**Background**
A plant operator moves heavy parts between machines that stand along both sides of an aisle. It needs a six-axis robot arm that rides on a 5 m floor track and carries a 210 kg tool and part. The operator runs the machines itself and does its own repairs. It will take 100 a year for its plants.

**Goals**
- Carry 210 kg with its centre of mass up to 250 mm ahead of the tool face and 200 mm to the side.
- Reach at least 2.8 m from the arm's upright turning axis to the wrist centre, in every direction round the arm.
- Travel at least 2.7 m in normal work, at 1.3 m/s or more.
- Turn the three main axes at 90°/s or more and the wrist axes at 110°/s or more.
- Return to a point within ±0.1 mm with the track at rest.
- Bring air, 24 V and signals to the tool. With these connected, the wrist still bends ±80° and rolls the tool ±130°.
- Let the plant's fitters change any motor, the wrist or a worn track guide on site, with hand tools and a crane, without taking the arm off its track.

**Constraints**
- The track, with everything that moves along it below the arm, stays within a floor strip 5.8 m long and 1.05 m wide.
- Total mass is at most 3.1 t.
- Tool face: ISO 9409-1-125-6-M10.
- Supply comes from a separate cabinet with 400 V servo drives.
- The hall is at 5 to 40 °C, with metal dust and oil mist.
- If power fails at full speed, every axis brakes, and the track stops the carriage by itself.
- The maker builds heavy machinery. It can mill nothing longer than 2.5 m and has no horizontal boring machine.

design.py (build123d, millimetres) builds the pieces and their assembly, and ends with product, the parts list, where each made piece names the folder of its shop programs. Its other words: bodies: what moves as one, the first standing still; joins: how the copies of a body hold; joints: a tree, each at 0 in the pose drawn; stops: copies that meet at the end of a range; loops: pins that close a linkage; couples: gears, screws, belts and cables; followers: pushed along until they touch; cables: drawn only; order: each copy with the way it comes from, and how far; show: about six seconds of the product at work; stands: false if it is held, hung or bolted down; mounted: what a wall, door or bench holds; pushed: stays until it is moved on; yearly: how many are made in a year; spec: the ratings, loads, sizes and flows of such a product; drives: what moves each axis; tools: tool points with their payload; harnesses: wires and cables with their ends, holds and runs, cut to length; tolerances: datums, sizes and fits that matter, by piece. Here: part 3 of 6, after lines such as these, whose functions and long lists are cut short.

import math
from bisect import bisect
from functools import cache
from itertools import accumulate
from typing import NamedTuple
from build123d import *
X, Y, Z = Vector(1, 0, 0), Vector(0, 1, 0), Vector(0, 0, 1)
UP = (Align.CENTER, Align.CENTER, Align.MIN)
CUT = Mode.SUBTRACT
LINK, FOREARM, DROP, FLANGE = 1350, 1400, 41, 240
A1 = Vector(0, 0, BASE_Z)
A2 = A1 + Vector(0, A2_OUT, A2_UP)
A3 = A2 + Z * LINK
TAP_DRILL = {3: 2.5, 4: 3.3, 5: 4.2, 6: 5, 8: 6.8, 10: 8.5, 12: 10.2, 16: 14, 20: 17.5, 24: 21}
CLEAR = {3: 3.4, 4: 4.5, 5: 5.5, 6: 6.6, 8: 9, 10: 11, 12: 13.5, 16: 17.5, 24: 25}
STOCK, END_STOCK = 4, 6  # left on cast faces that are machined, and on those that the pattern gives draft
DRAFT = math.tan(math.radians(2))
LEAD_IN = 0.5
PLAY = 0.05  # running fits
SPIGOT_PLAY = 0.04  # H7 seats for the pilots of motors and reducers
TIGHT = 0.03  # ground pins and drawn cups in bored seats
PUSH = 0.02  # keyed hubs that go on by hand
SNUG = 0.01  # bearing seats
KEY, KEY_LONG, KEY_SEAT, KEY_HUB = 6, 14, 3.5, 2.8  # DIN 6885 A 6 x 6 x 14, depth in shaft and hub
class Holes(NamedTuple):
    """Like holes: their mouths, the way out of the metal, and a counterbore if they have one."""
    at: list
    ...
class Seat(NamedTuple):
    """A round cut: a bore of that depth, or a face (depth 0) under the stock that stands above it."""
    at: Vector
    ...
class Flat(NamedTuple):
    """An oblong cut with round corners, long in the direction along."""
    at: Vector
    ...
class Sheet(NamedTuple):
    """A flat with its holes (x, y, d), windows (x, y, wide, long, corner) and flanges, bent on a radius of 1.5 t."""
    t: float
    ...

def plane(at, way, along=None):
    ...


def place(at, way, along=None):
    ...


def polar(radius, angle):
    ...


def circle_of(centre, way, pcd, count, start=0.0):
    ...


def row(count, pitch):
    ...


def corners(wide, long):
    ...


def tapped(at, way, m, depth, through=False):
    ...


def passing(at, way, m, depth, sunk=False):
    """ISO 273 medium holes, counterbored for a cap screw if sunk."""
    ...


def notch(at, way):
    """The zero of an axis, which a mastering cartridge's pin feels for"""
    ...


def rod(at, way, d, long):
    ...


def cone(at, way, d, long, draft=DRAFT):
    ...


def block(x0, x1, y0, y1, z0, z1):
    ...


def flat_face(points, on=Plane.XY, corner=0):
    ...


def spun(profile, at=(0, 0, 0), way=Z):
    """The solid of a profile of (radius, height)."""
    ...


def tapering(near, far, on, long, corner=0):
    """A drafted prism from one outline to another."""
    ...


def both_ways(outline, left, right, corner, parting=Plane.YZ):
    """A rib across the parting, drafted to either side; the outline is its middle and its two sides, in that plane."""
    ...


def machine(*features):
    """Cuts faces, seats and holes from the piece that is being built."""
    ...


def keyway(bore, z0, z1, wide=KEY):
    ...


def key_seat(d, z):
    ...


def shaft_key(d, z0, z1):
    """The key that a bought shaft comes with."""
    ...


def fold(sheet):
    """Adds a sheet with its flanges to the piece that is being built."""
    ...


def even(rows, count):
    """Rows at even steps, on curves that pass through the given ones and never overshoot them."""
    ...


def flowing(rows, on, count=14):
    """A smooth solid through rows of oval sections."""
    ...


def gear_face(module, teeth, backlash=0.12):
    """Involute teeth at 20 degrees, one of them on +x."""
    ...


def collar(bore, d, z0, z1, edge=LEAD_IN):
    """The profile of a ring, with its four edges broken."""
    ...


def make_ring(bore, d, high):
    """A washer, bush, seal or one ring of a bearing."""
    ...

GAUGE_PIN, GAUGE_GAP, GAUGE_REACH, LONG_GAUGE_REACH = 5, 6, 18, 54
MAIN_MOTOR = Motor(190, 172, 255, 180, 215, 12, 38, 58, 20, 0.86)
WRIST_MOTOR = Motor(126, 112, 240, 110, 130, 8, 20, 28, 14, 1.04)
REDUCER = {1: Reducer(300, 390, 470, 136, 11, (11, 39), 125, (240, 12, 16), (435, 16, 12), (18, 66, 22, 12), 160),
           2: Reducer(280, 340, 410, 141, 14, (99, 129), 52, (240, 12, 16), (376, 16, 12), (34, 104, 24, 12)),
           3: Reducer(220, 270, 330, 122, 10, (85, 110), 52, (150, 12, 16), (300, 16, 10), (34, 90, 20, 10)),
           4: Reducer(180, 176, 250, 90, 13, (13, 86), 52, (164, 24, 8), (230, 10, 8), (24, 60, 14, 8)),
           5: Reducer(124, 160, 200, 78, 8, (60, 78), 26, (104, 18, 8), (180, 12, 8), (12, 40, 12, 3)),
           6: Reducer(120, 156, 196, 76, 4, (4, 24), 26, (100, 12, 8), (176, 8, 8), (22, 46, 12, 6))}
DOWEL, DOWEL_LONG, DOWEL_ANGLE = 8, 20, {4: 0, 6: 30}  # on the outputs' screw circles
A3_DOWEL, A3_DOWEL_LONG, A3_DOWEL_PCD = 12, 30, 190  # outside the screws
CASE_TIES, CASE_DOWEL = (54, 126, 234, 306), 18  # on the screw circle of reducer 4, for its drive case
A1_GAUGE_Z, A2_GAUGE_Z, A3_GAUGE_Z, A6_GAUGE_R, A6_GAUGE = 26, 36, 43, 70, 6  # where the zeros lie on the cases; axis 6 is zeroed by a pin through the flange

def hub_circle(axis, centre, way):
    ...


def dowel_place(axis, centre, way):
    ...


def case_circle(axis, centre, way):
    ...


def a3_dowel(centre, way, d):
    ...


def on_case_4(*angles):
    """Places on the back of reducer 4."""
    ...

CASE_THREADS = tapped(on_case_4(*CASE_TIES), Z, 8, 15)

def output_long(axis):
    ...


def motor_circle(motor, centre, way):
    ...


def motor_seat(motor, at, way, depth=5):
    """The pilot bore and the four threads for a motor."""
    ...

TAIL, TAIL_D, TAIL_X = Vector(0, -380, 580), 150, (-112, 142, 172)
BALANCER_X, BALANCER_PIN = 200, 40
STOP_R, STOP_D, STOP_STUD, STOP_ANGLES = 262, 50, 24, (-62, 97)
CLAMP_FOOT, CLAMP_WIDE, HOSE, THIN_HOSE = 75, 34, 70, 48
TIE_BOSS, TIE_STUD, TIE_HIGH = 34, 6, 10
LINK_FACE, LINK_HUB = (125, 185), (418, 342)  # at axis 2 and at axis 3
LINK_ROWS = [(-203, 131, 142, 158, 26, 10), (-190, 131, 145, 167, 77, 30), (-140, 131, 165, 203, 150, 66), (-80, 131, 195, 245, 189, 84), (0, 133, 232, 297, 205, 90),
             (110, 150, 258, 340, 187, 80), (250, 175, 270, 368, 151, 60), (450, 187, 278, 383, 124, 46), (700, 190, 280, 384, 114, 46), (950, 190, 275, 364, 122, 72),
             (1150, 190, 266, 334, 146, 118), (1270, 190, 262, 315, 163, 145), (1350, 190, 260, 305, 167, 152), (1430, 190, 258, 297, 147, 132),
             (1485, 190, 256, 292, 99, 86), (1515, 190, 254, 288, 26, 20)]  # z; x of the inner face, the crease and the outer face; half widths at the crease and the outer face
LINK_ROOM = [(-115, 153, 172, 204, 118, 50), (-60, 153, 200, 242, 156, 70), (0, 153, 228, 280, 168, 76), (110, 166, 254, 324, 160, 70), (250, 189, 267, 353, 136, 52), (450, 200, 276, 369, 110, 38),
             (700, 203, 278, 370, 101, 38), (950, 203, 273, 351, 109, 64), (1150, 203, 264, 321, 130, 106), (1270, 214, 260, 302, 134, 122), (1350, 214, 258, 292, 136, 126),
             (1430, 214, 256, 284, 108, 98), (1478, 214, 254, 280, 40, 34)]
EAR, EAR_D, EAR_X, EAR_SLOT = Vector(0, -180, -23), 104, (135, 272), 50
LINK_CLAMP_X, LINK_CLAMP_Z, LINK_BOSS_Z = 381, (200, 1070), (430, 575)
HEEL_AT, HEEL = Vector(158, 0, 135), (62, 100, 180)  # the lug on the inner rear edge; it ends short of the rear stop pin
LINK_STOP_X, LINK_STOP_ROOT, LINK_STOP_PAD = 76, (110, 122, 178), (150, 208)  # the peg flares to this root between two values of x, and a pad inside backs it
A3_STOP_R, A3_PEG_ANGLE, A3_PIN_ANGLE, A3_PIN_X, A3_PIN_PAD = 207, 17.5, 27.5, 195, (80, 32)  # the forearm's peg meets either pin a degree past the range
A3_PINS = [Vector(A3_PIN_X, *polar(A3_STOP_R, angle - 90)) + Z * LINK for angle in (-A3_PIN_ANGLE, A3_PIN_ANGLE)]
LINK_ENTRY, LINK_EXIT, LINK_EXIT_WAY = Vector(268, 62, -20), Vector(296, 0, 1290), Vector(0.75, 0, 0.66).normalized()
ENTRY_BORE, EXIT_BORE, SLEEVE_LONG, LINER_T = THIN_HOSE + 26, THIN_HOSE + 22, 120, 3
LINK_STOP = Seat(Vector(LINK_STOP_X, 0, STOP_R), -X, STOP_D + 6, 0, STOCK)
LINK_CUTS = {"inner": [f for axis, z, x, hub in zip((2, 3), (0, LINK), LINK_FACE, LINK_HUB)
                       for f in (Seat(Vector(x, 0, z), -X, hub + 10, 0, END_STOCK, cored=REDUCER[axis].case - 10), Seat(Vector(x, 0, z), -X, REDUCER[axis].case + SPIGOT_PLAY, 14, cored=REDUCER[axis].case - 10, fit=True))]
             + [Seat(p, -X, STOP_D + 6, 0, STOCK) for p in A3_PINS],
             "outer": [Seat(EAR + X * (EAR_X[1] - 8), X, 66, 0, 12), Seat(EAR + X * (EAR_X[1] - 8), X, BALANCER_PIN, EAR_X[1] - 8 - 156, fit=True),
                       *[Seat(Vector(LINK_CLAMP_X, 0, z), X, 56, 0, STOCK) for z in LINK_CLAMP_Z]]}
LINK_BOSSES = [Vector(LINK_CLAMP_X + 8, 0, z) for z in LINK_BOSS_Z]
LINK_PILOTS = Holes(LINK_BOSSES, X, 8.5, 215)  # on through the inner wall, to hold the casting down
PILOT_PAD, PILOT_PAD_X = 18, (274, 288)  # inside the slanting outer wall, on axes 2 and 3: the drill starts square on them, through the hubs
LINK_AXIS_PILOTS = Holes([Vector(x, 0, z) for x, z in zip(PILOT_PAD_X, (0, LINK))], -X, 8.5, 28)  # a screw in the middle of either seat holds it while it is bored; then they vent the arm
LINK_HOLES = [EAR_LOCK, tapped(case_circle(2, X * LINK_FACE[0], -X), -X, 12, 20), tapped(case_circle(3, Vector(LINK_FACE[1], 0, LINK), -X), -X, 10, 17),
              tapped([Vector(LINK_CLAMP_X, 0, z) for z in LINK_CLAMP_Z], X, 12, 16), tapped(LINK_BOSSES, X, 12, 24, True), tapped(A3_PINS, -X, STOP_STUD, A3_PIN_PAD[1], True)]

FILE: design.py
def link_section(z, inner, crease, outer, wide, flat):
    """Both flat faces fall away from the middle, where the mould is parted."""
    at = lambda x, y: Vector(x, y, z)
    low, crown = wide - 0.06 * (crease - inner) - 2, 0.03
    belly = at(crease + 0.62 * (outer - crown * flat - crease), flat + 0.62 * (wide - flat))
    mirrored = at(belly.X, -belly.Y)
    inside, outside = inner + crown * low, outer - crown * flat
    lines = lambda *points: [Edge.make_line(at(*a), at(*b)) for a, b in zip(points, points[1:])]
    return Wire([*lines((crease, -wide), (inside, -low), (inner, 0), (inside, low), (crease, wide)), Edge.make_three_point_arc(at(crease, wide), belly, at(outside, flat)),
                 *lines((outside, flat), (outer, 0), (outside, -flat)), Edge.make_three_point_arc(at(outside, -flat), mirrored, at(crease, -wide))])


def ear_slot(more=0):
    """The room in which the balancer's eye swings."""
    fan = [(46 + more, -30 - more / 2), (46 + more, 30 + more / 2), (-12 + more, 175), (-100, 175), (-100, -175), (80 + more, -175)]
    jaws = lambda wide: [(BALANCER_X - wide / 2 - more, -200), (BALANCER_X + wide / 2 + more, -200), (BALANCER_X + wide / 2 + more, 200), (BALANCER_X - wide / 2 - more, 200)]
    return Solid.extrude(flat_face(fan, Plane.YZ.shift_origin(EAR)), X * 400) & tapering(jaws(EAR_SLOT - 5), jaws(EAR_SLOT + 7), plane(EAR + Y * 100, -Y), 210)


@cache
def link_body():
    with BuildPart() as body:
        add(Solid.make_loft([link_section(*r) for r in even(LINK_ROWS, 34)]))
        for z, x, hub, deep in zip((0, LINK), LINK_FACE, LINK_HUB, (24, 42)):
            add(spun([(0, x - END_STOCK), (hub / 2, x - END_STOCK), (hub / 2, x + deep), (hub / 2 - 40, x + deep + 8), (0, x + deep + 8)], (0, 0, z), X))
        with BuildSketch(Plane.YZ, mode=Mode.PRIVATE) as ear:
            with Locations((EAR.Y, EAR.Z)):
                Circle(EAR_D / 2)
            Polygon((EAR.Y, EAR.Z - EAR_D / 2), (0, EAR.Z - EAR_D / 2 - 8), (0, EAR.Z + EAR_D / 2 + 76), (EAR.Y - 20, EAR.Z + 48), align=None)
        cheeks = lambda lean: [(EAR_X[0] + lean, -200), (EAR_X[1] - lean, -200), (EAR_X[1] - lean, 200), (EAR_X[0] + lean, 200)]
        add(Solid.extrude(ear.sketch.face(), X * 400) & tapering(cheeks(-1), cheeks(6), plane((0, 0, 0), -Y), 250))
        root, neck, wall = LINK_STOP_ROOT
        add(spun([(0, LINK_STOP_X - STOCK), (STOP_D / 2, LINK_STOP_X - STOCK), (STOP_D / 2 + 2, neck), (root / 2, wall), (root / 2, wall + 16), (0, wall + 16)], Z * STOP_R, X))
        add([cone((LINK_CLAMP_X + STOCK, 0, z), -X, 44, 52, -0.15) for z in LINK_CLAMP_Z])
        add([cone(at, -X, 34, 16, -0.15) for at in LINK_BOSSES])
        wide, high, long = HEEL
        add(tapering(corners(wide, high), corners(wide - 2 * DRAFT * long, high - 2 * DRAFT * long), plane(HEEL_AT, -Y), long, 8))
        add(ear_slot(), mode=CUT)
    return body.part


@cache
def link_room():
    with BuildPart() as room:
        add(Solid.make_loft([link_section(*r) for r in even(LINK_ROOM, 26)]))
        add(ear_slot(15), mode=CUT)
        add([rod((LINK_STOP_PAD[1], 0, STOP_R), -X, LINK_STOP_PAD[0], 60), *(rod(p, X, *A3_PIN_PAD) for p in A3_PINS)], mode=CUT)
        add([cone(p, X, PILOT_PAD, 16, -0.15) for p in LINK_AXIS_PILOTS.at], mode=CUT)
        for axis, z, x in zip((2, 3), (0, LINK), LINK_FACE):
            add(spun([(0, x - 12), (REDUCER[axis].case / 2 - 5, x - 12), (REDUCER[axis].case / 2 - 5, x + 14.5), (75, x + 14.5), (75, x + 45), (0, x + 45)], (0, 0, z), X))
        add([rod(LINK_ENTRY - Z * 130, Z, ENTRY_BORE, 230), rod(LINK_EXIT - LINK_EXIT_WAY * 35, LINK_EXIT_WAY, EXIT_BORE, 110)])
    return room.part


@cache
def make_link_arm():
    with BuildPart() as link:
        add(link_body())
        add(link_room(), mode=CUT)
        machine(LINK_STOP, *LINK_CUTS["inner"], *LINK_CUTS["outer"], LINK_PILOTS, LINK_AXIS_PILOTS, *LINK_HOLES)
    return link.part


@cache
def make_conduit_sleeve():
    """Split rubber, closed round the cable set and pushed into the link arm's lower opening"""
    r, rim, half = THIN_HOSE / 2, ENTRY_BORE / 2, SLEEVE_LONG / 2
    side = [(r, 15), (rim - 4, half), (rim, half)]
    with BuildPart() as sleeve:
        add(spun([*side, *((x, -z) for x, z in side[::-1])]))
    return sleeve.part


@cache
def make_edge_strip():
    """Rubber round the slanting upper opening, in which the cable set slides and turns"""
    with BuildPart() as strip:
        add(place(-LINK_EXIT_WAY * 60, LINK_EXIT_WAY) * make_ring(EXIT_BORE - 2 * LINER_T, EXIT_BORE, 140))
        add(rod(-X, Vector(1, 0, 0.13), 200, 21), mode=Mode.INTERSECT)
    return strip.part


# ---------------------------------------------------------------- Counterbalance, along z from its rear eye
BALANCER_FROM, BALANCER_TO = A1 + TAIL + X * BALANCER_X, A2 + EAR + X * BALANCER_X
BALANCER_LONG = (BALANCER_TO - BALANCER_FROM).length
BALANCER_D, BALANCER_BARREL, BALANCER_BORE, BALANCER_ROD, BALANCER_STROKE, EYE_WIDE = 104, 410, 80, 40, 215, 42
ACCUMULATORS, ACCUMULATOR_NECK = [(0, -122), (96, 44)], 85
PISTON_Z, PIN_D = 90, BALANCER_PIN + TIGHT  # the pins are driven in, and locked by set screws


@cache
def make_balancer_barrel():
    with BuildPart() as barrel:
        add(spun([(0, 30), (34, 30), (BALANCER_D / 2, 88), (BALANCER_D / 2, BALANCER_BARREL), (0, BALANCER_BARREL)]) & block(-BALANCER_D, BALANCER_D, -BALANCER_D, BALANCER_D, 76, 500))
        add(block(-EYE_WIDE / 2, EYE_WIDE / 2, -42, 42, 0, 80))
        add(rod((-27, 0, 0), X, 116, 54))
        add(rod((0, 0, BALANCER_BARREL - 70), Z, BALANCER_D + 14, 70))
        for x, y in ACCUMULATORS:
            add([rod((0, 0, BALANCER_BARREL - 35), (x, y, 0), 56, math.hypot(x, y) + 28), rod((x, y, BALANCER_BARREL - 35), -Z, 40, ACCUMULATOR_NECK)])
        add(rod((0, 0, PISTON_Z - 5), Z, BALANCER_BORE, BALANCER_STROKE + 40), mode=CUT)
        add(rod((0, 0, PISTON_Z), Z, BALANCER_ROD + 2 * PLAY, 400), mode=CUT)
        add(rod((-30, 0, 0), X, PIN_D + PLAY, 60), mode=CUT)
    return barrel.part


@cache
def make_accumulator():
    """A nitrogen diaphragm accumulator, with its filling valve."""
    with BuildPart() as vessel:
        Cylinder(52, 112, align=UP)
        fillet(vessel.edges().filter_by(GeomType.CIRCLE), 32)
        add(rod((0, 0, 100), Z, 30, 26))
    return vessel.part


@cache
def make_balancer_boot():
    with BuildPart() as boot:
        add(spun([(BALANCER_ROD / 2 + 1, 0), *((34 - 6 * (k % 2), 8 * k) for k in range(10)), (BALANCER_ROD / 2 + 1, 72)]))
    return boot.part


@cache
def make_balancer_rod():
    with BuildPart() as piston:
        add([rod((0, 0, PISTON_Z), Z, BALANCER_BORE - 2 * PLAY, 35), rod((0, 0, PISTON_Z), Z, BALANCER_ROD, BALANCER_LONG - PISTON_Z - 28)])
        add(rod((-EYE_WIDE / 2, 0, BALANCER_LONG), X, 76, EYE_WIDE))
        add(rod((-30, 0, BALANCER_LONG), X, PIN_D + PLAY, 60), mode=CUT)
    return piston.part


def pin_profile(long, head, d=PIN_D, high=10):
    """A headed pin, from its tip at the top; it is pressed into its casting."""
    r = d / 2
    return [(0, long), (r - 1, long), (r, long - 2), (r, 0), (head / 2, 0), (head / 2, 1 - high), (head / 2 - 1, -high), (0, -high)]


TAIL_PIN = pin_profile(BALANCER_X + 28 - TAIL_X[2] + 68, 64)
EAR_PIN = pin_profile(EAR_X[1] - 8 - 158, 58)
PULLER = tapped([Z * EAR_PIN[-1][1]], -Z, 16, 22)  # in the head of either pin, to draw it when the counterbalance is changed


@cache
def make_tail_pin():
    with BuildPart() as pin:
        add(spun(TAIL_PIN))
        machine(PULLER)
    return pin.part


@cache
def make_ear_pin():
    with BuildPart() as pin:
        add(spun(EAR_PIN))
        machine(PULLER)
    return pin.part


# ---------------------------------------------------------------- Forearm, about axis 3
FOREARM_BACK, FOREARM_FRONT, FOREARM_D, FOREARM_BORE, FOREARM_PILOT = -215, 955, 250, 210, 214
SHAFT_OFFSET = 86  # the drives of axes 4 and 5 lie this far above and below the forearm's axis
FOREARM_ROWS = [(FOREARM_BACK - STOCK - 6, -197, 115, -78, 78, 9), (0, -197, 115, -80, 80, 8), (180, -193, 112, -85, 85, 6), (380, -183, 105, -100, 100, 4), (620, -171, 91, -118, 118, 2.6),
                (820, -167, 85, -125, 125, 2.1), (FOREARM_FRONT + STOCK + 6, -DROP - FOREARM_D / 2 - 1, FOREARM_D / 2 - DROP + 1, -FOREARM_D / 2, FOREARM_D / 2, 2)]
FOREARM_ROOM = [(FOREARM_BACK + 22, -184, 102, -66, 66, 8), (0, -184, 102, -68, 68, 7), (180, -180, 99, -73, 73, 5.5), (380, -170, 92, -88, 88, 3.8), (620, -159, 79, -106, 106, 2.6),
                (820, -155, 73, -113, 113, 2.1), (FOREARM_FRONT - 40, -152, 70, -111, 111, 2)]
A3_MOTOR_X, A3_SEAT_X, A3_WALL_X, A3_BOSS, A3_BOSS_X, A3_BOSS_BORE = -86, 75, 50, 322, 142, 284
CLAMP_RING, A3_WALL_STOCK = (120, 178, 8), 3  # a steel ring on a faced seat spreads the twelve M16 over the aluminium, at 120 MPa
A3_RING_SEAT = Seat(X * A3_WALL_X, -X, CLAMP_RING[1] + 1, 0, A3_WALL_STOCK)
A3_DOWEL_HOLE = a3_dowel(X * A3_SEAT_X, X, A3_DOWEL)
TUBE_AT = Vector(0, 0, -DROP)
WRIST_MOTOR_AT = [TUBE_AT + Vector(0, FOREARM_BACK, side * SHAFT_OFFSET) for side in (1, -1)]
TRAY_PAD_Z, TRAY_PAD_Y, SHELF_Z, SHELF_Y, SHELF_X = 120, (170, 520), 62, (265, 395), 150
TRAY_SCREWS = [Vector(x, y, TRAY_PAD_Z) for x in row(2, 76) for y in TRAY_PAD_Y]
SHELF_RIB, SHELF_TIP = (420, SHELF_Z - 12, 380, 22), (945, 90, 41, 49)  # the rib under the shelves, and its point near the front: y, x, z from and to
TOP_PAD, TOP_PAD_X, BACK_PAD, BACK_PAD_X = (520, 87, 300, 32), 50, (-178, 112, 36, 26), 56  # the long flat on top, and the pad over the motors
BACK_PAD_HOLES = tapped([Vector(x, BACK_PAD[0], BACK_PAD[1] + BACK_PAD[3] / 2) for x in row(2, 64)], Z, 8, 12)
FOREARM_LUG = Vector(0, -82, -190)
A3_PEG, A3_PEG_ROOT, A3_PEG_X = Vector(0, *polar(A3_STOP_R, A3_PEG_ANGLE)), 76, (126, SHELF_X + 24)
FOREARM_WAY = (330, -DROP + 30, 110, 44)  # for the cables of motor 6
FOREARM_TIES = [(Vector(-46, SHELF_Y[0], 115), Z, -X), (Vector(-92, 165, -60), -X, Vector(0, -0.4, -0.9)),
                (Vector(-88, -85, -145), -X, Vector(0, -0.95, 0.3)), (Vector(-88, -165, -15), -X, Vector(0, -0.55, 0.85))]  # for the leads of motors 3 to 6
TIE_SEAT = Seat(FOREARM_TIES[0][0], Z, TIE_BOSS + 16, 0, STOCK)
ENTRY_AT, ENTRY, ENTRY_SCREWS = Vector(-106, *FOREARM_WAY[:2]), (156, 60, 11), row(2, 136)  # the plate that closes it
ENTRY_GROMMETS = [(0, 11, 10), (0, -11, 5.4)]  # x, y, bore
ENTRY_HOLES = passing([Vector(x, 0, ENTRY[2]) for x in ENTRY_SCREWS], Z, 6, ENTRY[2])
HATCH_AT, HATCH, HATCH_WINDOW, HATCH_T, HATCH_SCREWS = Vector(-126, 700, -DROP), (240, 132), (200, 104), 3, corners(216, 112)  # the hand hole for the plugs of motor 6
HATCH_COVER = Sheet(HATCH_T, corners(*HATCH), [(x, y, CLEAR[6]) for x, y in HATCH_SCREWS])
HATCH_FACE = Flat(HATCH_AT, -X, Y, HATCH[0] + 30, HATCH[1] + 30, 0, STOCK)
A3_GAUGE = Seat(Vector(A3_SEAT_X + A3_GAUGE_Z, 0, REDUCER[3].case / 2 + GAUGE_GAP + GAUGE_REACH), Z, 24, 0, 3)
FOREARM_CUTS = {"right": [Seat(X * (A3_SEAT_X + 6), X, REDUCER[3].hub + SPIGOT_PLAY, 6, fit=True), Seat(X * A3_SEAT_X, X, 70, 14, fit=True), Seat(X * (A3_SEAT_X - 14), X, 56, 20)],
                "left": [Flat(X * A3_MOTOR_X, -X, Y, 220, 220, 0, STOCK), Seat(X * A3_MOTOR_X, -X, MAIN_MOTOR.pilot + SPIGOT_PLAY, 30, cored=172, fit=True),
                         Flat(ENTRY_AT, -X, Y, 190, 90, 0, STOCK)],
                "top": [*[Flat(Vector(0, y, TRAY_PAD_Z), Z, X, 136, 66, 0, 2 * STOCK) for y in TRAY_PAD_Y], *[Seat(Vector(SHELF_X, y, SHELF_Z), Z, 56, 0, 2 * STOCK) for y in SHELF_Y], A3_GAUGE],
                "back": [Flat(TUBE_AT + Y * FOREARM_BACK, -Y, Z, 340, 184, 0, STOCK + 4), *[f for at in WRIST_MOTOR_AT for f in (motor_seat(WRIST_MOTOR, at, -Y)[0], Seat(at, -Y, 44, 26))]],
                "front": [Seat(TUBE_AT + Y * FOREARM_FRONT, Y, FOREARM_D + 12, 0, STOCK + 4, cored=FOREARM_BORE), Seat(TUBE_AT + Y * FOREARM_FRONT, Y, FOREARM_PILOT + SPIGOT_PLAY, 5, cored=FOREARM_BORE, fit=True)]}
FOREARM_PILOTS = [Holes([FOREARM_LUG + Vector(128, 0, -18)], X, 8.5, 168), Holes([Vector(110, *FOREARM_WAY[:2])], X, 8.5, 40),  # tooling holes, and drains under two tray screws
                  Holes(TRAY_SCREWS[::3], Z, TAP_DRILL[10], 330)]
SHELF_HOLES = tapped([Vector(SHELF_X, y, SHELF_Z) for y in SHELF_Y], Z, 12, 36, True)
A3_HUB_HOLES = passing(hub_circle(3, X * A3_WALL_X, -X), -X, 16, A3_SEAT_X - A3_WALL_X)
FOREARM_HOLES = [A3_HUB_HOLES, tapped([A3_GAUGE.at], Z, 12, (A3_BOSS - A3_BOSS_BORE) / 2, True), tapped(motor_circle(MAIN_MOTOR, X * A3_MOTOR_X, -X), -X, 12, 26, True), *[tapped(motor_circle(WRIST_MOTOR, at, -Y), -Y, 8, 22, True) for at in WRIST_MOTOR_AT],
                 tapped(case_circle(4, TUBE_AT + Y * FOREARM_FRONT, Y), Y, 8, 22), tapped(TRAY_SCREWS, Z, 10, 18), SHELF_HOLES, tapped([ENTRY_AT + Y * y for y in ENTRY_SCREWS], -X, 6, 11),
                 tapped([HATCH_AT + Vector(0, y, z) for y, z in HATCH_SCREWS], -X, 6, 11), *[tapped([at], way, TIE_STUD, 11) for at, way, _ in FOREARM_TIES], BACK_PAD_HOLES]

def shelf_taper():
    """The rib runs out to a point along the side."""
    y, z, long, high = SHELF_RIB
    ends = ((y + long / 2 - 20, SHELF_X - 23, z - high / 2 + 1, z + high / 2 - 1), SHELF_TIP)
    return Solid.make_loft([Wire.make_polygon([(0, y, low), (x, y, low + DRAFT * x), (x, y, top - DRAFT * x), (0, y, top)]) for y, x, low, top in ends], True)


@cache
def forearm_body():
    with BuildPart() as body:
        add(flowing(FOREARM_ROWS, Plane.YZ))
        ends = [(FOREARM_BACK - STOCK + 2, -140), (FOREARM_FRONT + STOCK - 3, -140), (FOREARM_FRONT + STOCK + 1, 0), (FOREARM_FRONT + STOCK - 3, 140), (FOREARM_BACK - STOCK + 2, 140), (FOREARM_BACK - STOCK - 2, 0)]
        add(Solid.extrude(flat_face([(x, y) for y, x in ends], Plane.XY.offset(-300)), Z * 600), mode=Mode.INTERSECT)
        add(spun([(0, 0), (A3_BOSS / 2 - 42, 0), (A3_BOSS / 2 - 43, 30), (0, 30)], way=X) & block(0, 40, -200, 200, -100, 100))
        add(spun([(0, A3_WALL_X), (A3_BOSS / 2 - 8, A3_WALL_X), (A3_BOSS / 2 + 1, A3_WALL_X + 12), (A3_BOSS / 2 - 1, A3_BOSS_X - 4), (A3_BOSS / 2 - 5, A3_BOSS_X), (0, A3_BOSS_X)], way=X))
        add(both_ways((0, 0, 204, 204), A3_MOTOR_X - STOCK, 0, 16))
        add(both_ways((ENTRY_AT.Y, ENTRY_AT.Z, ENTRY[0] + 16, ENTRY[1] + 16), ENTRY_AT.X - STOCK, 0, 12))
        add([both_ways((y, TRAY_PAD_Z - 18, 44, 2 * (18 + STOCK)), -56, 56, 8) for y in TRAY_PAD_Y])
        add([both_ways((y, SHELF_Z - 13, 50, 2 * (13 + STOCK) + 8), 0, SHELF_X + 24, 8) for y in SHELF_Y])
        add([both_ways(SHELF_RIB, 0, SHELF_X - 22, 6), shelf_taper(), both_ways(TOP_PAD, -TOP_PAD_X, TOP_PAD_X, 10), both_ways(BACK_PAD, -BACK_PAD_X, BACK_PAD_X, 6)])
        add(both_ways((HATCH_AT.Y, HATCH_AT.Z, HATCH[0] + 16, HATCH[1] + 16), HATCH_AT.X - STOCK, 0, 8))
        add([cone(A3_PEG, X, A3_PEG_ROOT, A3_PEG_X[0]), cone(A3_PEG + X * A3_PEG_X[0], X, STOP_D + 2, A3_PEG_X[1] - A3_PEG_X[0])])
        add(both_ways((TIE_SEAT.at.Y, TIE_SEAT.at.Z - 12, TIE_BOSS, 2 * (12 + STOCK)), TIE_SEAT.at.X - TIE_BOSS / 2, 0, 6))
        add([cone(at, X, TIE_BOSS, 30, -DRAFT) for at, _, _ in FOREARM_TIES[1:]])
        add(cone(FOREARM_LUG, X, 78, 128))
        add(cone(FOREARM_LUG, -X, 78, 40, 0.3))
        add(spun([(0, A3_SEAT_X + 6), (A3_BOSS_BORE / 2 - 6, A3_SEAT_X + 6), (A3_BOSS_BORE / 2, A3_SEAT_X + 12), (A3_BOSS_BORE / 2 + 3, 200), (0, 200)], way=X), mode=CUT)
    return body.part


@cache
def forearm_room():
    y, z, long, high = FOREARM_WAY
    with BuildPart() as room:
        add(flowing(FOREARM_ROOM, Plane.YZ, 10))
        add([rod(X * (A3_WALL_X - A3_WALL_STOCK), X, 240, 43), rod(X * (A3_MOTOR_X + 26), -X, 250, 40)], mode=CUT)
        add([*(rod(p, -Z, 30, 30) for p in TRAY_SCREWS), rod(A3_PEG + X * (A3_WALL_X + 4), X, 110, 40)], mode=CUT)
        add(block(TRAY_SCREWS[0].X, 70, TRAY_PAD_Y[0] - 16, TRAY_PAD_Y[0] + 16, TRAY_PAD_Z - 34, TRAY_PAD_Z), mode=CUT)  # a rib through which the peg's riser feeds the rear tray pad
        add([rod(TUBE_AT + Y * (FOREARM_FRONT - 60), Y, FOREARM_BORE, 80), rod((0, 0, 0), -X, 172, 100)])
        add(Solid.extrude(flat_face(corners(long, high), plane((0, y, z), -X), 20), -X * 120))
        add(Solid.extrude(flat_face(corners(*HATCH_WINDOW), plane(HATCH_AT + X * 60, -X), 20), -X * 70))
    return room.part


@cache
def make_forearm():
    with BuildPart() as forearm:
        add(forearm_body())
        add(forearm_room(), mode=CUT)
        machine(*(f for cuts in FOREARM_CUTS.values() for f in cuts), HATCH_FACE, TIE_SEAT, A3_RING_SEAT, A3_DOWEL_HOLE, *FOREARM_PILOTS, *FOREARM_HOLES)
    return forearm.part


CLAMP_RING_HOLES = passing(hub_circle(3, Z * CLAMP_RING[2], Z), Z, 16, CLAMP_RING[2])


@cache
def make_a3_clamp_ring():
    with BuildPart() as ring:
        add(make_ring(*CLAMP_RING))
        machine(CLAMP_RING_HOLES)
    return ring.part


@cache
def make_hatch_cover():
    with BuildPart() as cover:
        fold(HATCH_COVER)
    return cover.part


@cache
def make_cable_entry():
    """A split plate with a rubber grommet for each cable."""
    with BuildPart() as plate:
        with BuildSketch():
            RectangleRounded(*ENTRY[:2], 8)
        extrude(amount=ENTRY[2])
        add([rod((x, y, 0), Z, d, ENTRY[2]) for x, y, d in ENTRY_GROMMETS], mode=CUT)
        machine(ENTRY_HOLES)
    return plate.part


SHAFT, TUBE, TUBE_WALL, SLEEVE = 20, 35, 6, 50
GEAR_MODULE, GEAR_WIDE, WRIST_PINION, WRIST_GEAR, SIDE_GEAR = 2, 14, 20, 66, 26  # an idler keeps the side gears small: 14.5 m/s at top speed
SMALL_BEARING, PINION_BEARING, SIDE_BEARING, IDLER_BEARING = (20, 32, 7), (20, 42, 12), (20, 37, 9), (15, 28, 7)  # 6804, 6004, 6904, 6902
TUBE_BEARING, CHEEK_BEARING, NEEDLE_BEARING = (35, 47, 7), (50, 72, 12), (20, 26, 10)  # 6807, 6910, HK 2010
IDLER_BORE = IDLER_BEARING[1]
GEAR_FIT = {SHAFT: SNUG + PUSH, TUBE: -0.09, SLEEVE: -0.07, IDLER_BORE: -2 * SNUG}  # a spur gear's bore over what it sits on: the side gears slide on, the others are pressed
BORE_CLIP, SHAFT_CLIP, CLIP_LUG = (39, 1.5, 1.6), (19, 1.2, 1.3), 5.4  # DIN 472 37 and DIN 471 20: the groove's diameter, the thickness, the groove's width
MITRE = {SHAFT: (23, 16, 15, 34), TUBE: (38, 28, 25, 57)}  # pitch radius, front, the hub's radius and its end
MITRE_PIN, MITRE_PIN_LONG, MITRE_PIN_Z = 5, 12, 52  # two pins drive each large mitre gear, behind the needle bearing's seat
MITRE_SHIM = (SHAFT + 0.1, 25, 1)  # it sets a small mitre gear's mounting distance, against a circlip on the A6 shaft and against a spacer on the side shafts
MITRE_SEAT = MITRE[SHAFT][3] + MITRE_SHIM[2]
# The gears run in oil, behind lip seals and O-rings; the sealant on the bolted faces is left out
PINION_SEAL, CHEEK_SEAL, MOTOR_SEAL = (20, 30, 7), (50, 62, 5), (107, 1.5)
TUBE_SEAL = (SHAFT, 26, 4)  # in the A5 tube's tail, on the A6 shaft: it parts the barrel's oil from the drive case's
SMALL_SEAT, SIDE_SEAT = SMALL_BEARING[1] - SNUG, SIDE_BEARING[1] - SNUG
DRIVE_CASE_LONG, DRIVE_CASE_SPIGOT, DRIVE_CASE_WALL = 87, 4, 50
PINION_BEARING_Z = DRIVE_CASE_WALL - PINION_BEARING[2]
PINION_SEAL_Z, MOTOR_SEAL_GAP = PINION_BEARING_Z - 1 - PINION_SEAL[2], 0.8 * MOTOR_SEAL[1]
GEAR_Z = {5: DRIVE_CASE_WALL + 1, 4: DRIVE_CASE_WALL + 17}
COUPLING_D, COUPLING_LONG = 30, 44
CONNECTING_D, BOND = 34, 0.1  # carbon fibre, so that it whirls at 6600 rpm, above the motors' 5500
DRIVE_CASE_AT = place(A3 + TUBE_AT + Y * FOREARM_FRONT, Y, Z)  # x up
PINION_AT = {4: X * SHAFT_OFFSET, 5: -X * SHAFT_OFFSET}
DRIVE_CASE_PROFILE = [(0, -DRIVE_CASE_SPIGOT), (FOREARM_PILOT / 2 - LEAD_IN, -DRIVE_CASE_SPIGOT), (FOREARM_PILOT / 2, LEAD_IN - DRIVE_CASE_SPIGOT), (FOREARM_PILOT / 2, 0), (FOREARM_D / 2 - 2, 0),
                      (FOREARM_D / 2, 2), (FOREARM_D / 2, DRIVE_CASE_LONG - 2), (FOREARM_D / 2 - 2, DRIVE_CASE_LONG), (0, DRIVE_CASE_LONG)]
DRIVE_CASE_CUTS = {"front": [Seat(Z * DRIVE_CASE_LONG, Z, REDUCER[4].case + SPIGOT_PLAY, DRIVE_CASE_LONG - DRIVE_CASE_WALL, fit=True),
                             *[Seat(p + Z * DRIVE_CASE_LONG, Z, 48, DRIVE_CASE_LONG - DRIVE_CASE_WALL) for p in PINION_AT.values()],
                             *[Seat(p + Z * DRIVE_CASE_WALL, Z, PINION_BEARING[1] - SNUG, PINION_BEARING[2], fit=True) for p in PINION_AT.values()],
                             *[Seat(p + Z * PINION_BEARING_Z, Z, PINION_SEAL[1], PINION_BEARING_Z - PINION_SEAL_Z, fit=True) for p in PINION_AT.values()],
                             *[Seat(p + Z * PINION_SEAL_Z, Z, 27, PINION_SEAL_Z - 1) for p in PINION_AT.values()],
                             Seat(Z * DRIVE_CASE_WALL, Z, COUPLING_D + 8, DRIVE_CASE_WALL),
                             passing([Vector(p.Y, p.X, DRIVE_CASE_LONG) for p in case_circle(4, Vector(), Z)], Z, 8, DRIVE_CASE_LONG)],
                   "back": [*[Seat(p - Z * DRIVE_CASE_SPIGOT, -Z, SMALL_SEAT, SMALL_BEARING[2], fit=True) for p in PINION_AT.values()],
                            *motor_seat(WRIST_MOTOR, -Z * DRIVE_CASE_SPIGOT, -Z, 4 + MOTOR_SEAL_GAP)]}
WRIST_FIXING = passing([Vector(p.Y, p.X, 0) for p in CASE_THREADS.at], -Z, 8, DRIVE_CASE_LONG, True)  # with a dowel they make the wrist one closed unit, on the bench and when it is exchanged
DRIVE_CASE_DOWEL = Holes([Vector(p.Y, p.X, DRIVE_CASE_LONG) for p in on_case_4(CASE_DOWEL)], Z, DOWEL, DOWEL_LONG / 2 + 1, "ream")
DRIVE_CASE_OIL = {title: (Seat(at, way, 20, 0, 2), tapped([at], way, 12, FOREARM_D / 2 - SHAFT_OFFSET - 24, True))
                  for title, way in (("oil drain", -X), ("oil filler", X)) for at in [way * (FOREARM_D / 2 - 2) + Z * 68]}
CONNECTING_LONG = FOREARM_FRONT - DRIVE_CASE_SPIGOT - COUPLING_LONG / 2 - FOREARM_BACK - WRIST_MOTOR.shaft_long
WRIST_TO_CASE = FOREARM - FOREARM_FRONT
TUBE_FROM = GEAR_Z[5] - TUBE_SEAL[2]
TUBE_LONG, A6_SHAFT_FROM = WRIST_TO_CASE - TUBE_FROM - MITRE_SEAT - 2, WRIST_MOTOR.shaft_long - DRIVE_CASE_SPIGOT
A6_SHAFT_LONG = WRIST_TO_CASE - A6_SHAFT_FROM - 16.5
TUBE_KEY, TUBE_PINS = key_seat(TUBE, TUBE_SEAL[2] + 9.5), Holes([Vector(TUBE / 2, 0, WRIST_TO_CASE - TUBE_FROM - MITRE_PIN_Z)], X, MITRE_PIN, TUBE, "ream")
A6_SHAFT_KEYS = [key_seat(SHAFT, z) for z in (10, A6_SHAFT_LONG - 9)]
A6_CLIP_Z = WRIST_TO_CASE - A6_SHAFT_FROM - MITRE_SEAT - SHAFT_CLIP[1]  # the shaft butts on the motor's, whose fixed bearing takes the gear's thrust
NEEDLE_DRILL, NEEDLE_SEAT = Holes([Z * TUBE_LONG], Z, 25.5, NEEDLE_BEARING[2] + 1.5), Holes([Z * TUBE_LONG], Z, NEEDLE_BEARING[1] - TIGHT, NEEDLE_BEARING[2])
TUBE_SEAL_DRILL, TUBE_SEAL_SEAT = Holes([Vector()], -Z, NEEDLE_DRILL.d, TUBE_SEAL[2] + 1), Holes([Vector()], -Z, *TUBE_SEAL[1:])
COUPLING_PROFILE = [(SHAFT / 2 + LEAD_IN, 0), (12, 0), (12, 1), (COUPLING_D / 2, 3), (COUPLING_D / 2, COUPLING_LONG - 3), (12, COUPLING_LONG - 1), (12, COUPLING_LONG),
                    (SHAFT / 2 + LEAD_IN, COUPLING_LONG), ((SHAFT + SNUG + PUSH) / 2, COUPLING_LONG - LEAD_IN), ((SHAFT + SNUG + PUSH) / 2, LEAD_IN)]
COUPLING_SCREW = tapped([Vector(-COUPLING_D / 2, 0, COUPLING_LONG - 11)], -X, 5, 6, True)
PINION_KEY = key_seat(SHAFT, -DRIVE_CASE_SPIGOT - 11)
SIDE_SHAFT_X, SIDE_SEATS, SIDE_GEAR_X, SIDE_Y = (16.5, 115), (43, 79), 94, 2 * SIDE_GEAR * GEAR_MODULE
BORE_CLIP_X, SHAFT_CLIP_X = SIDE_SEATS[1] + SIDE_BEARING[2], SIDE_GEAR_X + GEAR_WIDE
IDLER_SEAT = Seat(Vector(SIDE_GEAR_X - 1, SIDE_Y / 2, 0), X, IDLER_BEARING[0] - SNUG, 19, fit=True)
IDLER_PIN = pin_profile(GEAR_WIDE + IDLER_SEAT.depth, 19, IDLER_BEARING[0] + SNUG, 4)
GEAR_SPACER_PROFILE = collar(SHAFT + 0.1, 24, 0, SIDE_GEAR_X - BORE_CLIP_X, 0.3)
MITRE_SPACER_PROFILE = collar(SHAFT + 0.1, 24, 0, SIDE_SEATS[0] - MITRE_SEAT, 0.3)
SIDE_SHAFT_KEYS = [key_seat(SHAFT, z) for z in (SIDE_SHAFT_X[0] + 9, SIDE_GEAR_X + GEAR_WIDE / 2)]


def pinion_shaft_profile(axis, grinding=0):
    start, teeth, r, tip = -DRIVE_CASE_SPIGOT - COUPLING_LONG / 2, GEAR_Z[axis] + 1, (SHAFT + SNUG) / 2 + grinding, (WRIST_PINION + 2) * GEAR_MODULE / 2
    return [(0, start), (r - grinding - LEAD_IN, start), (r, start + LEAD_IN + grinding), (r, DRIVE_CASE_WALL), (12, DRIVE_CASE_WALL), (12, teeth), (tip, teeth), (tip, teeth + GEAR_WIDE), (0, teeth + GEAR_WIDE)]


def side_shaft_profile():
    r, (a, b), low, high = (SHAFT + SNUG) / 2, SIDE_SHAFT_X, SIDE_SEATS[0] + SIDE_BEARING[2], SIDE_SEATS[1]
    return [(0, a), (r - LEAD_IN, a), (r, a + LEAD_IN), (r, low), (12, low), (12, high), (r, high), (r, b - LEAD_IN), (r - LEAD_IN, b), (0, b)]


@cache
def make_wrist_drive_case():
    with BuildPart() as case:
        add(spun(DRIVE_CASE_PROFILE))
        machine(*DRIVE_CASE_CUTS["front"], *DRIVE_CASE_CUTS["back"], WRIST_FIXING, DRIVE_CASE_DOWEL, *(f for port in DRIVE_CASE_OIL.values() for f in port))
    return case.part


@cache
def make_pinion_shaft(axis):
    with BuildPart() as shaft:
        add(spun(pinion_shaft_profile(axis)))
        teeth = Plane.XY.offset(GEAR_Z[axis] + 1)
        add(rod(teeth.origin, Z, 60, GEAR_WIDE), mode=CUT)
        extrude(teeth * gear_face(GEAR_MODULE, WRIST_PINION), GEAR_WIDE, dir=Z)
        machine(PINION_KEY)
    return shaft.part


@cache
def make_gear(teeth, bore):
    with BuildPart() as gear:
        extrude(gear_face(GEAR_MODULE, teeth), GEAR_WIDE, dir=Z)
        add(spun(gear_bore(bore) + [(0, GEAR_WIDE), (0, 0)]), mode=CUT)
        if bore != IDLER_BORE:
            add(keyway(bore, 0, GEAR_WIDE), mode=CUT)
    return gear.part


@cache
def make_idler_pin():
    with BuildPart() as pin:
        add(spun(IDLER_PIN))
    return pin.part


@cache
def make_motor_seal():
    bore, cord = MOTOR_SEAL
    with BuildPart() as seal:
        Torus((bore + cord) / 2, cord / 2)
    return seal.part


def gear_bore(bore, grinding=0):
    r, edge = (bore + GEAR_FIT[bore]) / 2 - grinding, LEAD_IN + grinding
    return [(r + edge, 0), (r, edge), (r, GEAR_WIDE - edge), (r + edge, GEAR_WIDE)]


@cache
def make_gear_spacer():
    with BuildPart() as spacer:
        add(spun(GEAR_SPACER_PROFILE))
    return spacer.part


@cache
def make_mitre_spacer():
    with BuildPart() as spacer:
        add(spun(MITRE_SPACER_PROFILE))
    return spacer.part


@cache
def make_a6_shaft():
    with BuildPart() as shaft:
        Cylinder(SHAFT / 2, A6_SHAFT_LONG, align=UP)
        add(Pos(0, 0, A6_CLIP_Z) * make_ring(SHAFT_CLIP[0], SHAFT + 2, SHAFT_CLIP[2]), mode=CUT)
        machine(*A6_SHAFT_KEYS)
    return shaft.part


@cache
def make_a5_tube():
    with BuildPart() as tube:
        Cylinder(TUBE / 2, TUBE_LONG, align=UP)
        Hole(TUBE / 2 - TUBE_WALL)
        machine(TUBE_KEY, TUBE_PINS, NEEDLE_DRILL, NEEDLE_SEAT, TUBE_SEAL_DRILL, TUBE_SEAL_SEAT)
    return tube.part


@cache
def make_coupling():
    with BuildPart() as coupling:
        add(spun(COUPLING_PROFILE))
        add(keyway(SHAFT, 0, COUPLING_LONG, KEY + PLAY), mode=CUT)  # D10: it slides over its keys
        machine(COUPLING_SCREW)
    return coupling.part


@cache
def make_side_shaft():
    with BuildPart() as shaft:
        add(spun(side_shaft_profile()))
        add(Pos(0, 0, SHAFT_CLIP_X) * make_ring(SHAFT_CLIP[0], SHAFT + 2, SHAFT_CLIP[2]), mode=CUT)
        machine(*SIDE_SHAFT_KEYS)
    return shaft.part


MITRE_SCREW = tapped([Vector(-MITRE[SHAFT][2], 0, MITRE[SHAFT][3] - 3.5)], -X, 5, MITRE[SHAFT][2] - SHAFT / 2 + 1, True)
MITRE_PIN_HOLE = Holes([Vector(MITRE[TUBE][2], 0, MITRE_PIN_Z)], X, MITRE_PIN, 2 * MITRE[TUBE][2])


@cache
def make_mitre_gear(bore):
    """One of a lapped pair, to its pitch cone, whose apex is the origin. Its teeth always thrust it away from there, and are left out"""
    (pitch, front, hub, end), r = MITRE[bore], (bore + SNUG + PUSH) / 2
    with BuildPart() as gear:
        add(spun([(r, front), (front - 0.4, front), (pitch - 0.4, pitch), (pitch - 4.4, pitch + 4), (hub, pitch + 4), (hub, end), (r, end)]))
        if bore == SHAFT:
            add(keyway(bore, 0, end), mode=CUT)
        machine(MITRE_SCREW if bore == SHAFT else MITRE_PIN_HOLE)
    return gear.part


A4_FACE, A5_FACE, A6_FACE = DRIVE_CASE_LONG + REDUCER[4].rim[1] - WRIST_TO_CASE, -62, FLANGE - 22  # output faces, from the wrist centre


@cache
def make_a4_input():
    """The hollow input of reducer 4, along z from its gear."""
    with BuildPart() as sleeve:
        add(make_ring(TUBE + 3, SLEEVE, 96))
        add(shaft_key(SLEEVE, 1, GEAR_WIDE - 1) - rod((0, 0, 0), Z, TUBE + 6, 20))
    return sleeve.part


@cache
def make_wrist_input(axis):
    """The input shaft of reducer 5 or 6, along z from the apex of its mitre gear; two collars locate it in the reducer."""
    long = REDUCER[axis].long
    stub, start, face = (TUBE, 40, -A5_FACE) if axis == 5 else (SHAFT, 17, NOSE_FLOOR + 1 - SIDE_Y)
    inner = face + (output_long(axis) if axis == 5 else 8) + 0.2
    with BuildPart() as shaft:
        add([rod((0, 0, start), Z, stub, face - start - 0.2), rod((0, 0, MITRE[stub][3]), Z, stub + 12, face - MITRE[stub][3] - 0.2), rod((0, 0, face - 1), Z, 24, long), rod((0, 0, inner), Z, TUBE, 5.6)])
        if axis == 5:
            machine(MITRE_PIN_HOLE)
        else:
            add(shaft_key(stub, start + 2, start + 15))
    return shaft.part


# ---------------------------------------------------------------- Wrist body and swing frame, about the wrist centre
BARREL_D, BARREL_X, NECK_FLANGE, NECK_FLANGE_T, NECK_BORE = 138, 65, 192, 22, 41
NECK_ROWS = [(A4_FACE + 12, -62, 62, -60, 60, 2), (A4_FACE + 60, -60, 60, -52, 52, 2.1), (-150, -59, 59, -42, 42, 2.4), (-100, -58, 58, -40, 40, 2.8), (-30, -56, 56, -40, 40, 3)]
NECK_PLANE = Plane((0, 0, 0), x_dir=Y, z_dir=Z)
TRUNNION, TRUNNION_X, TRUNNION_COLLAR, GEAR_BORE, END_CAP = 50, (41, 92), 58, 78, 85
A5_BUFFER, A5_BUFFER_AT = (30, 8, 6), Vector(0, -135, 36.2)  # the swing frame's cone meets either pad at 124 degrees
A5_BUFFER_SEATS = [Seat(Vector(0, A5_BUFFER_AT.Y, side * A5_BUFFER_AT.Z), Z * side, A5_BUFFER[0] + 2, 0, 8) for side in (1, -1)]
BARREL_OIL = Seat(Z * (BARREL_D / 2 - 2), Z, 20, 0, 3)  # it fills, and with axis 4 turned over it drains
LEFT_CHEEK_D, A4_GAUGE_Y = 220, A4_FACE + 5
A5_ZERO, A4_ZERO = notch(Vector(-82, -LEFT_CHEEK_D / 2, 0), -Y), notch(Vector(0, A4_GAUGE_Y, -NECK_FLANGE / 2), -Z)
A5_GAUGE = tapped([A5_ZERO.at[0] - Y * (GAUGE_GAP + GAUGE_REACH)], -Y, 12, 13, True)  # in a lug on the neck
WRIST_BODY_CUTS = {"back": [Seat(Y * (A4_FACE - 3), -Y, NECK_FLANGE + 10, 0, END_STOCK, cored=NECK_BORE), Seat(Y * (A4_FACE - 3), -Y, REDUCER[4].hub + SPIGOT_PLAY, 3, cored=NECK_BORE, fit=True),
                            Seat(Y * A4_FACE, -Y, TUBE_BEARING[1] - SNUG, TUBE_BEARING[2], cored=NECK_BORE, fit=True)],
                   "front": [Seat(Y * (BARREL_D / 2), Y, END_CAP, BARREL_D / 2 - 44, cored=GEAR_BORE), Seat(-Y * 58, Y, TUBE_BEARING[1] - SNUG, TUBE_BEARING[2], cored=NECK_BORE, fit=True)],
                   "left": [Seat(-X * BARREL_X, -X, BARREL_D + 8, 0, END_STOCK, cored=GEAR_BORE), Seat(-X * BARREL_X, -X, REDUCER[5].hub + SPIGOT_PLAY, BARREL_X + A5_FACE, cored=GEAR_BORE, fit=True),
                            Flat(A5_GAUGE.at[0] + Vector(16, -14, 0), -X, Y, 28, 50, 0, 31)],
                   "top": [A5_BUFFER_SEATS[0], BARREL_OIL], "bottom": [A5_BUFFER_SEATS[1]],
                   "right": [Seat(X * BARREL_X, X, BARREL_D + 8, 0, END_STOCK, cored=TRUNNION - 8), Seat(X * BARREL_X, X, TRUNNION, 40, cored=TRUNNION - 8, fit=True)]}
NECK_FIXING = passing(hub_circle(4, Y * (A4_FACE + NECK_FLANGE_T - 4), Y), Y, 8, NECK_FLANGE_T - 4)
NECK_DOWEL = Holes(dowel_place(4, Y * NECK_FIXING.at[0].Y, Y), Y, DOWEL, NECK_FIXING.depth, "ream")
NECK_SPOT_D, NECK_SPOT_WIDE = 148, 10  # the flange is back-faced outside this circle, for the screws' heads
A5_HUB_HOLES = tapped(hub_circle(5, X * A5_FACE, -X), -X, 8, 12)
TRUNNION_LOCK = tapped([Vector((TRUNNION_X[0] + BARREL_X) / 2, 0, -BARREL_D / 2)], -Z, 10, (BARREL_D - TRUNNION) / 2 + 1, True)
WRIST_BODY_THREADS = [TRUNNION_LOCK, A5_GAUGE, tapped([BARREL_OIL.at], Z, 12, BARREL_OIL.at.Z - GEAR_BORE / 2 + 1, True), *(tapped([s.at], s.way, A5_BUFFER[2], 9) for s in A5_BUFFER_SEATS)]


@cache
def wrist_body_body():
    with BuildPart() as body:
        add(flowing(NECK_ROWS, NECK_PLANE, 8))
        back, front = A4_FACE - 3 - END_STOCK, A4_FACE + NECK_FLANGE_T
        add(spun([(0, back), (NECK_FLANGE / 2, back), (NECK_FLANGE / 2, front - 2), (50, front + 10), (0, front + 10)], way=Y))
        add(rod(-X * (BARREL_X + END_STOCK), X, BARREL_D, 2 * (BARREL_X + END_STOCK)))
        add(both_ways((A5_GAUGE.at[0].X + 7, A5_GAUGE.at[0].Y + 5, 42, 16), -12, 12, 3, Plane.XY))
    return body.part


@cache
def wrist_body_room():
    along = spun([(0, A4_FACE - 15), (NECK_BORE / 2, A4_FACE - 15), (NECK_BORE / 2, -58), (27, -58), (27, -44), (GEAR_BORE / 2, -44), (GEAR_BORE / 2, 75), (0, 75)], way=Y)
    return along + rod((0, 0, 0), -X, GEAR_BORE + 2, 75) + rod((0, 0, 0), X, TRUNNION - 8, 75)


@cache
def make_wrist_body():
    with BuildPart() as body:
        add(wrist_body_body())
        add(wrist_body_room(), mode=CUT)
        machine(*(f for cuts in WRIST_BODY_CUTS.values() for f in cuts), NECK_FIXING, NECK_DOWEL, A5_HUB_HOLES, A4_ZERO, *WRIST_BODY_THREADS)
        add(place(Y * NECK_FIXING.at[0].Y, Y) * make_ring(NECK_SPOT_D, NECK_FLANGE + 10, NECK_SPOT_WIDE), mode=CUT)
    return body.part


@cache
def make_wrist_buffer():
    """A polyurethane pad, bonded to a steel foot with a stud."""
    d, high, m = A5_BUFFER
    with BuildPart() as buffer:
        Cylinder(d / 2, high, align=UP)
        chamfer(buffer.edges().sort_by(Axis.Z)[-1], 1.5)
        add(rod((0, 0, 0), -Z, m, 8))
    return buffer.part


SIDE_SHOULDER = 33
TRUNNION_PROFILE = [(SIDE_SHOULDER / 2, TRUNNION_X[0]), (TRUNNION / 2 - 1, TRUNNION_X[0]), (TRUNNION / 2 + SNUG, TRUNNION_X[0] + 2), (TRUNNION / 2 + SNUG, TRUNNION_X[1] - 6), (TRUNNION_COLLAR / 2, TRUNNION_X[1] - 6),
                    (TRUNNION_COLLAR / 2, TRUNNION_X[1]), (SIDE_SEAT / 2 + LEAD_IN, TRUNNION_X[1]), (SIDE_SEAT / 2, TRUNNION_X[1] - LEAD_IN), (SIDE_SEAT / 2, SIDE_SEATS[0]), (SIDE_SHOULDER / 2, SIDE_SEATS[0])]


@cache
def make_trunnion():
    with BuildPart() as trunnion:
        add(spun(TRUNNION_PROFILE))
        add(rod(Z * BORE_CLIP_X, Z, BORE_CLIP[0], BORE_CLIP[2]), mode=CUT)
    return trunnion.part


FORK_IN, LEFT_CHEEK, RIGHT_CHEEK, NOSE_D = 68, A5_FACE - REDUCER[5].rim[0], 116, 204
CHEEK_BEARING_X, NOSE_PLUG = TRUNNION_X[1] - 6 - CHEEK_BEARING[2], Vector(0, 134, 99)
NOSE_FACE, NOSE_FLOOR = A6_FACE - REDUCER[6].rim[1], A6_FACE - REDUCER[6].long - 1
EGG = [(-62, 62), (30, 90), (112, 74)]  # circles (y, radius) that the right cheek wraps
SIDE_COVER_T, SIDE_COVER_SCREWS = 22, [(-92, 0), (40, 70), (40, -70), (174, 0)]
DOME_SCREWS = circle_of(X * LEFT_CHEEK, -X, 208, 4)
SWING_CUTS = {"left": [Seat(X * LEFT_CHEEK, -X, LEFT_CHEEK_D + 66, 0, STOCK + 3, cored=REDUCER[5].case - 8), Seat(X * LEFT_CHEEK, -X, REDUCER[5].case + SPIGOT_PLAY, -LEFT_CHEEK - FORK_IN + 1, cored=REDUCER[5].case - 8, fit=True)],
              "right": [Flat(Vector(RIGHT_CHEEK, 30, 0), X, Y, 340, 200, 0, STOCK + 1), *[Seat(Vector(RIGHT_CHEEK, y, 0), X, 84, RIGHT_CHEEK - TRUNNION_X[1] - 1) for y in (0, SIDE_Y / 2, SIDE_Y)],
                        Seat(X * (TRUNNION_X[1] + 1), X, CHEEK_BEARING[1] - SNUG, 7 + CHEEK_BEARING[2], fit=True), Seat(X * CHEEK_BEARING_X, X, CHEEK_SEAL[1], 8, fit=True),
                        Seat(Vector(TRUNNION_X[1] + 1, SIDE_Y, 0), X, SIDE_SEAT, TRUNNION_X[1] + 1 - SIDE_SEATS[0], fit=True), Seat(Vector(SIDE_SEATS[0], SIDE_Y, 0), X, SIDE_SHOULDER, 10), IDLER_SEAT],
              "front": [Seat(Y * NOSE_FACE, Y, NOSE_D + 8, 0, END_STOCK, cored=REDUCER[6].case - 8), Seat(Y * NOSE_FACE, Y, REDUCER[6].case + SPIGOT_PLAY, NOSE_FACE - NOSE_FLOOR - STOCK, cored=REDUCER[6].case - 8, fit=True),
                        Seat(Y * (NOSE_FLOOR + STOCK), Y, REDUCER[6].case + SPIGOT_PLAY, STOCK, cored=48)]}
SWING_HEEL = Flat(Vector((FORK_IN + RIGHT_CHEEK) / 2, EGG[0][0] - EGG[0][1] + 2, 0), -Y, X, 76, 50, 0, 2)  # a flat to stand on
SWING_PILOTS = [Holes([p for p in case_circle(5, X * LEFT_CHEEK, -X) if -50 < p.Y < 0], -X, TAP_DRILL[8], -LEFT_CHEEK - FORK_IN),
                Holes([p for p in case_circle(6, Y * NOSE_FACE, Y) if abs(p.X) < 50], Y, TAP_DRILL[8], 86)]  # drilled right through, to hold the casting down
SWING_HOLES = [tapped(case_circle(5, X * LEFT_CHEEK, -X), -X, 8, 16), tapped(DOME_SCREWS, -X, 5, 12), tapped(case_circle(6, Y * NOSE_FACE, Y), Y, 8, 16),
               tapped([Vector(RIGHT_CHEEK, y, z) for y, z in SIDE_COVER_SCREWS], X, 6, 12), Holes([NOSE_PLUG], Z, TAP_DRILL[12], 76), tapped([NOSE_PLUG], Z, 12, 12)]


def wrapped(circles, less=0):
    """The outline round a row of circles on the y axis, in the plane x = 0."""
    circles = [(y, r - less) for y, r in circles]
    turns = [math.degrees(math.acos((r0 - r1) / (y1 - y0))) for (y0, r0), (y1, r1) in zip(circles, circles[1:])]
    on = lambda k, angle: Vector(0, circles[k][0], 0) + Vector(0, *polar(circles[k][1], angle))
    last, edges = len(circles) - 1, []
    edges += [Edge.make_three_point_arc(on(0, turns[0]), on(0, 180), on(0, -turns[0])), Edge.make_three_point_arc(on(last, turns[-1]), on(last, 0), on(last, -turns[-1]))]
    for side in (1, -1):
        edges += [Edge.make_line(on(k, side * t), on(k + 1, side * t)) for k, t in enumerate(turns)]
        edges += [Edge.make_three_point_arc(on(k + 1, side * a), on(k + 1, side * (a + b) / 2), on(k + 1, side * b)) for k, (a, b) in enumerate(zip(turns, turns[1:]))]
    return Face(Wire(edges))


def crowned(x0, x1):
    """A slab between two values of x, thickest at the parting z = 0."""
    lean = 120 * DRAFT * 0.6
    return Solid.extrude(flat_face([(x0 + lean, -120), (x1 - lean, -120), (x1, 0), (x1 - lean, 120), (x0 + lean, 120), (x0, 0)], Plane.XZ.offset(-300)), -Y * 600)


@cache
def swing_frame_body():
    with BuildPart() as body:
        add(Solid.extrude(wrapped([(0, LEFT_CHEEK_D / 2), (112, 76)]), -X * 200) & crowned(LEFT_CHEEK - STOCK - 1, -FORK_IN))
        add(Solid.extrude(wrapped(EGG), X * 200) & crowned(FORK_IN, RIGHT_CHEEK + STOCK))
        add(spun([(0, 74), (32, 75), (96, 118), (NOSE_D / 2, 130), (NOSE_D / 2, NOSE_FACE + END_STOCK), (0, NOSE_FACE + END_STOCK)], way=Y))
        add(Solid.extrude(flat_face([(74.5, 0), (76, 30), (122, 62), (122, -62), (76, -30)], Plane.YZ.offset(-80)), X * 160))
        shoulder = flat_face([(LEFT_CHEEK - 10, 104), (LEFT_CHEEK - 10, 220), (-NOSE_D / 2 - 4, 220), (-NOSE_D / 2 - 1, 190), (LEFT_CHEEK, 112)])
        add([Solid.extrude(shoulder, Vector(DRAFT, 0, way) * 120) for way in (1, -1)], mode=CUT)
        add(cone(NOSE_PLUG, Z, 44, 8, -0.3), mode=CUT)
    return body.part
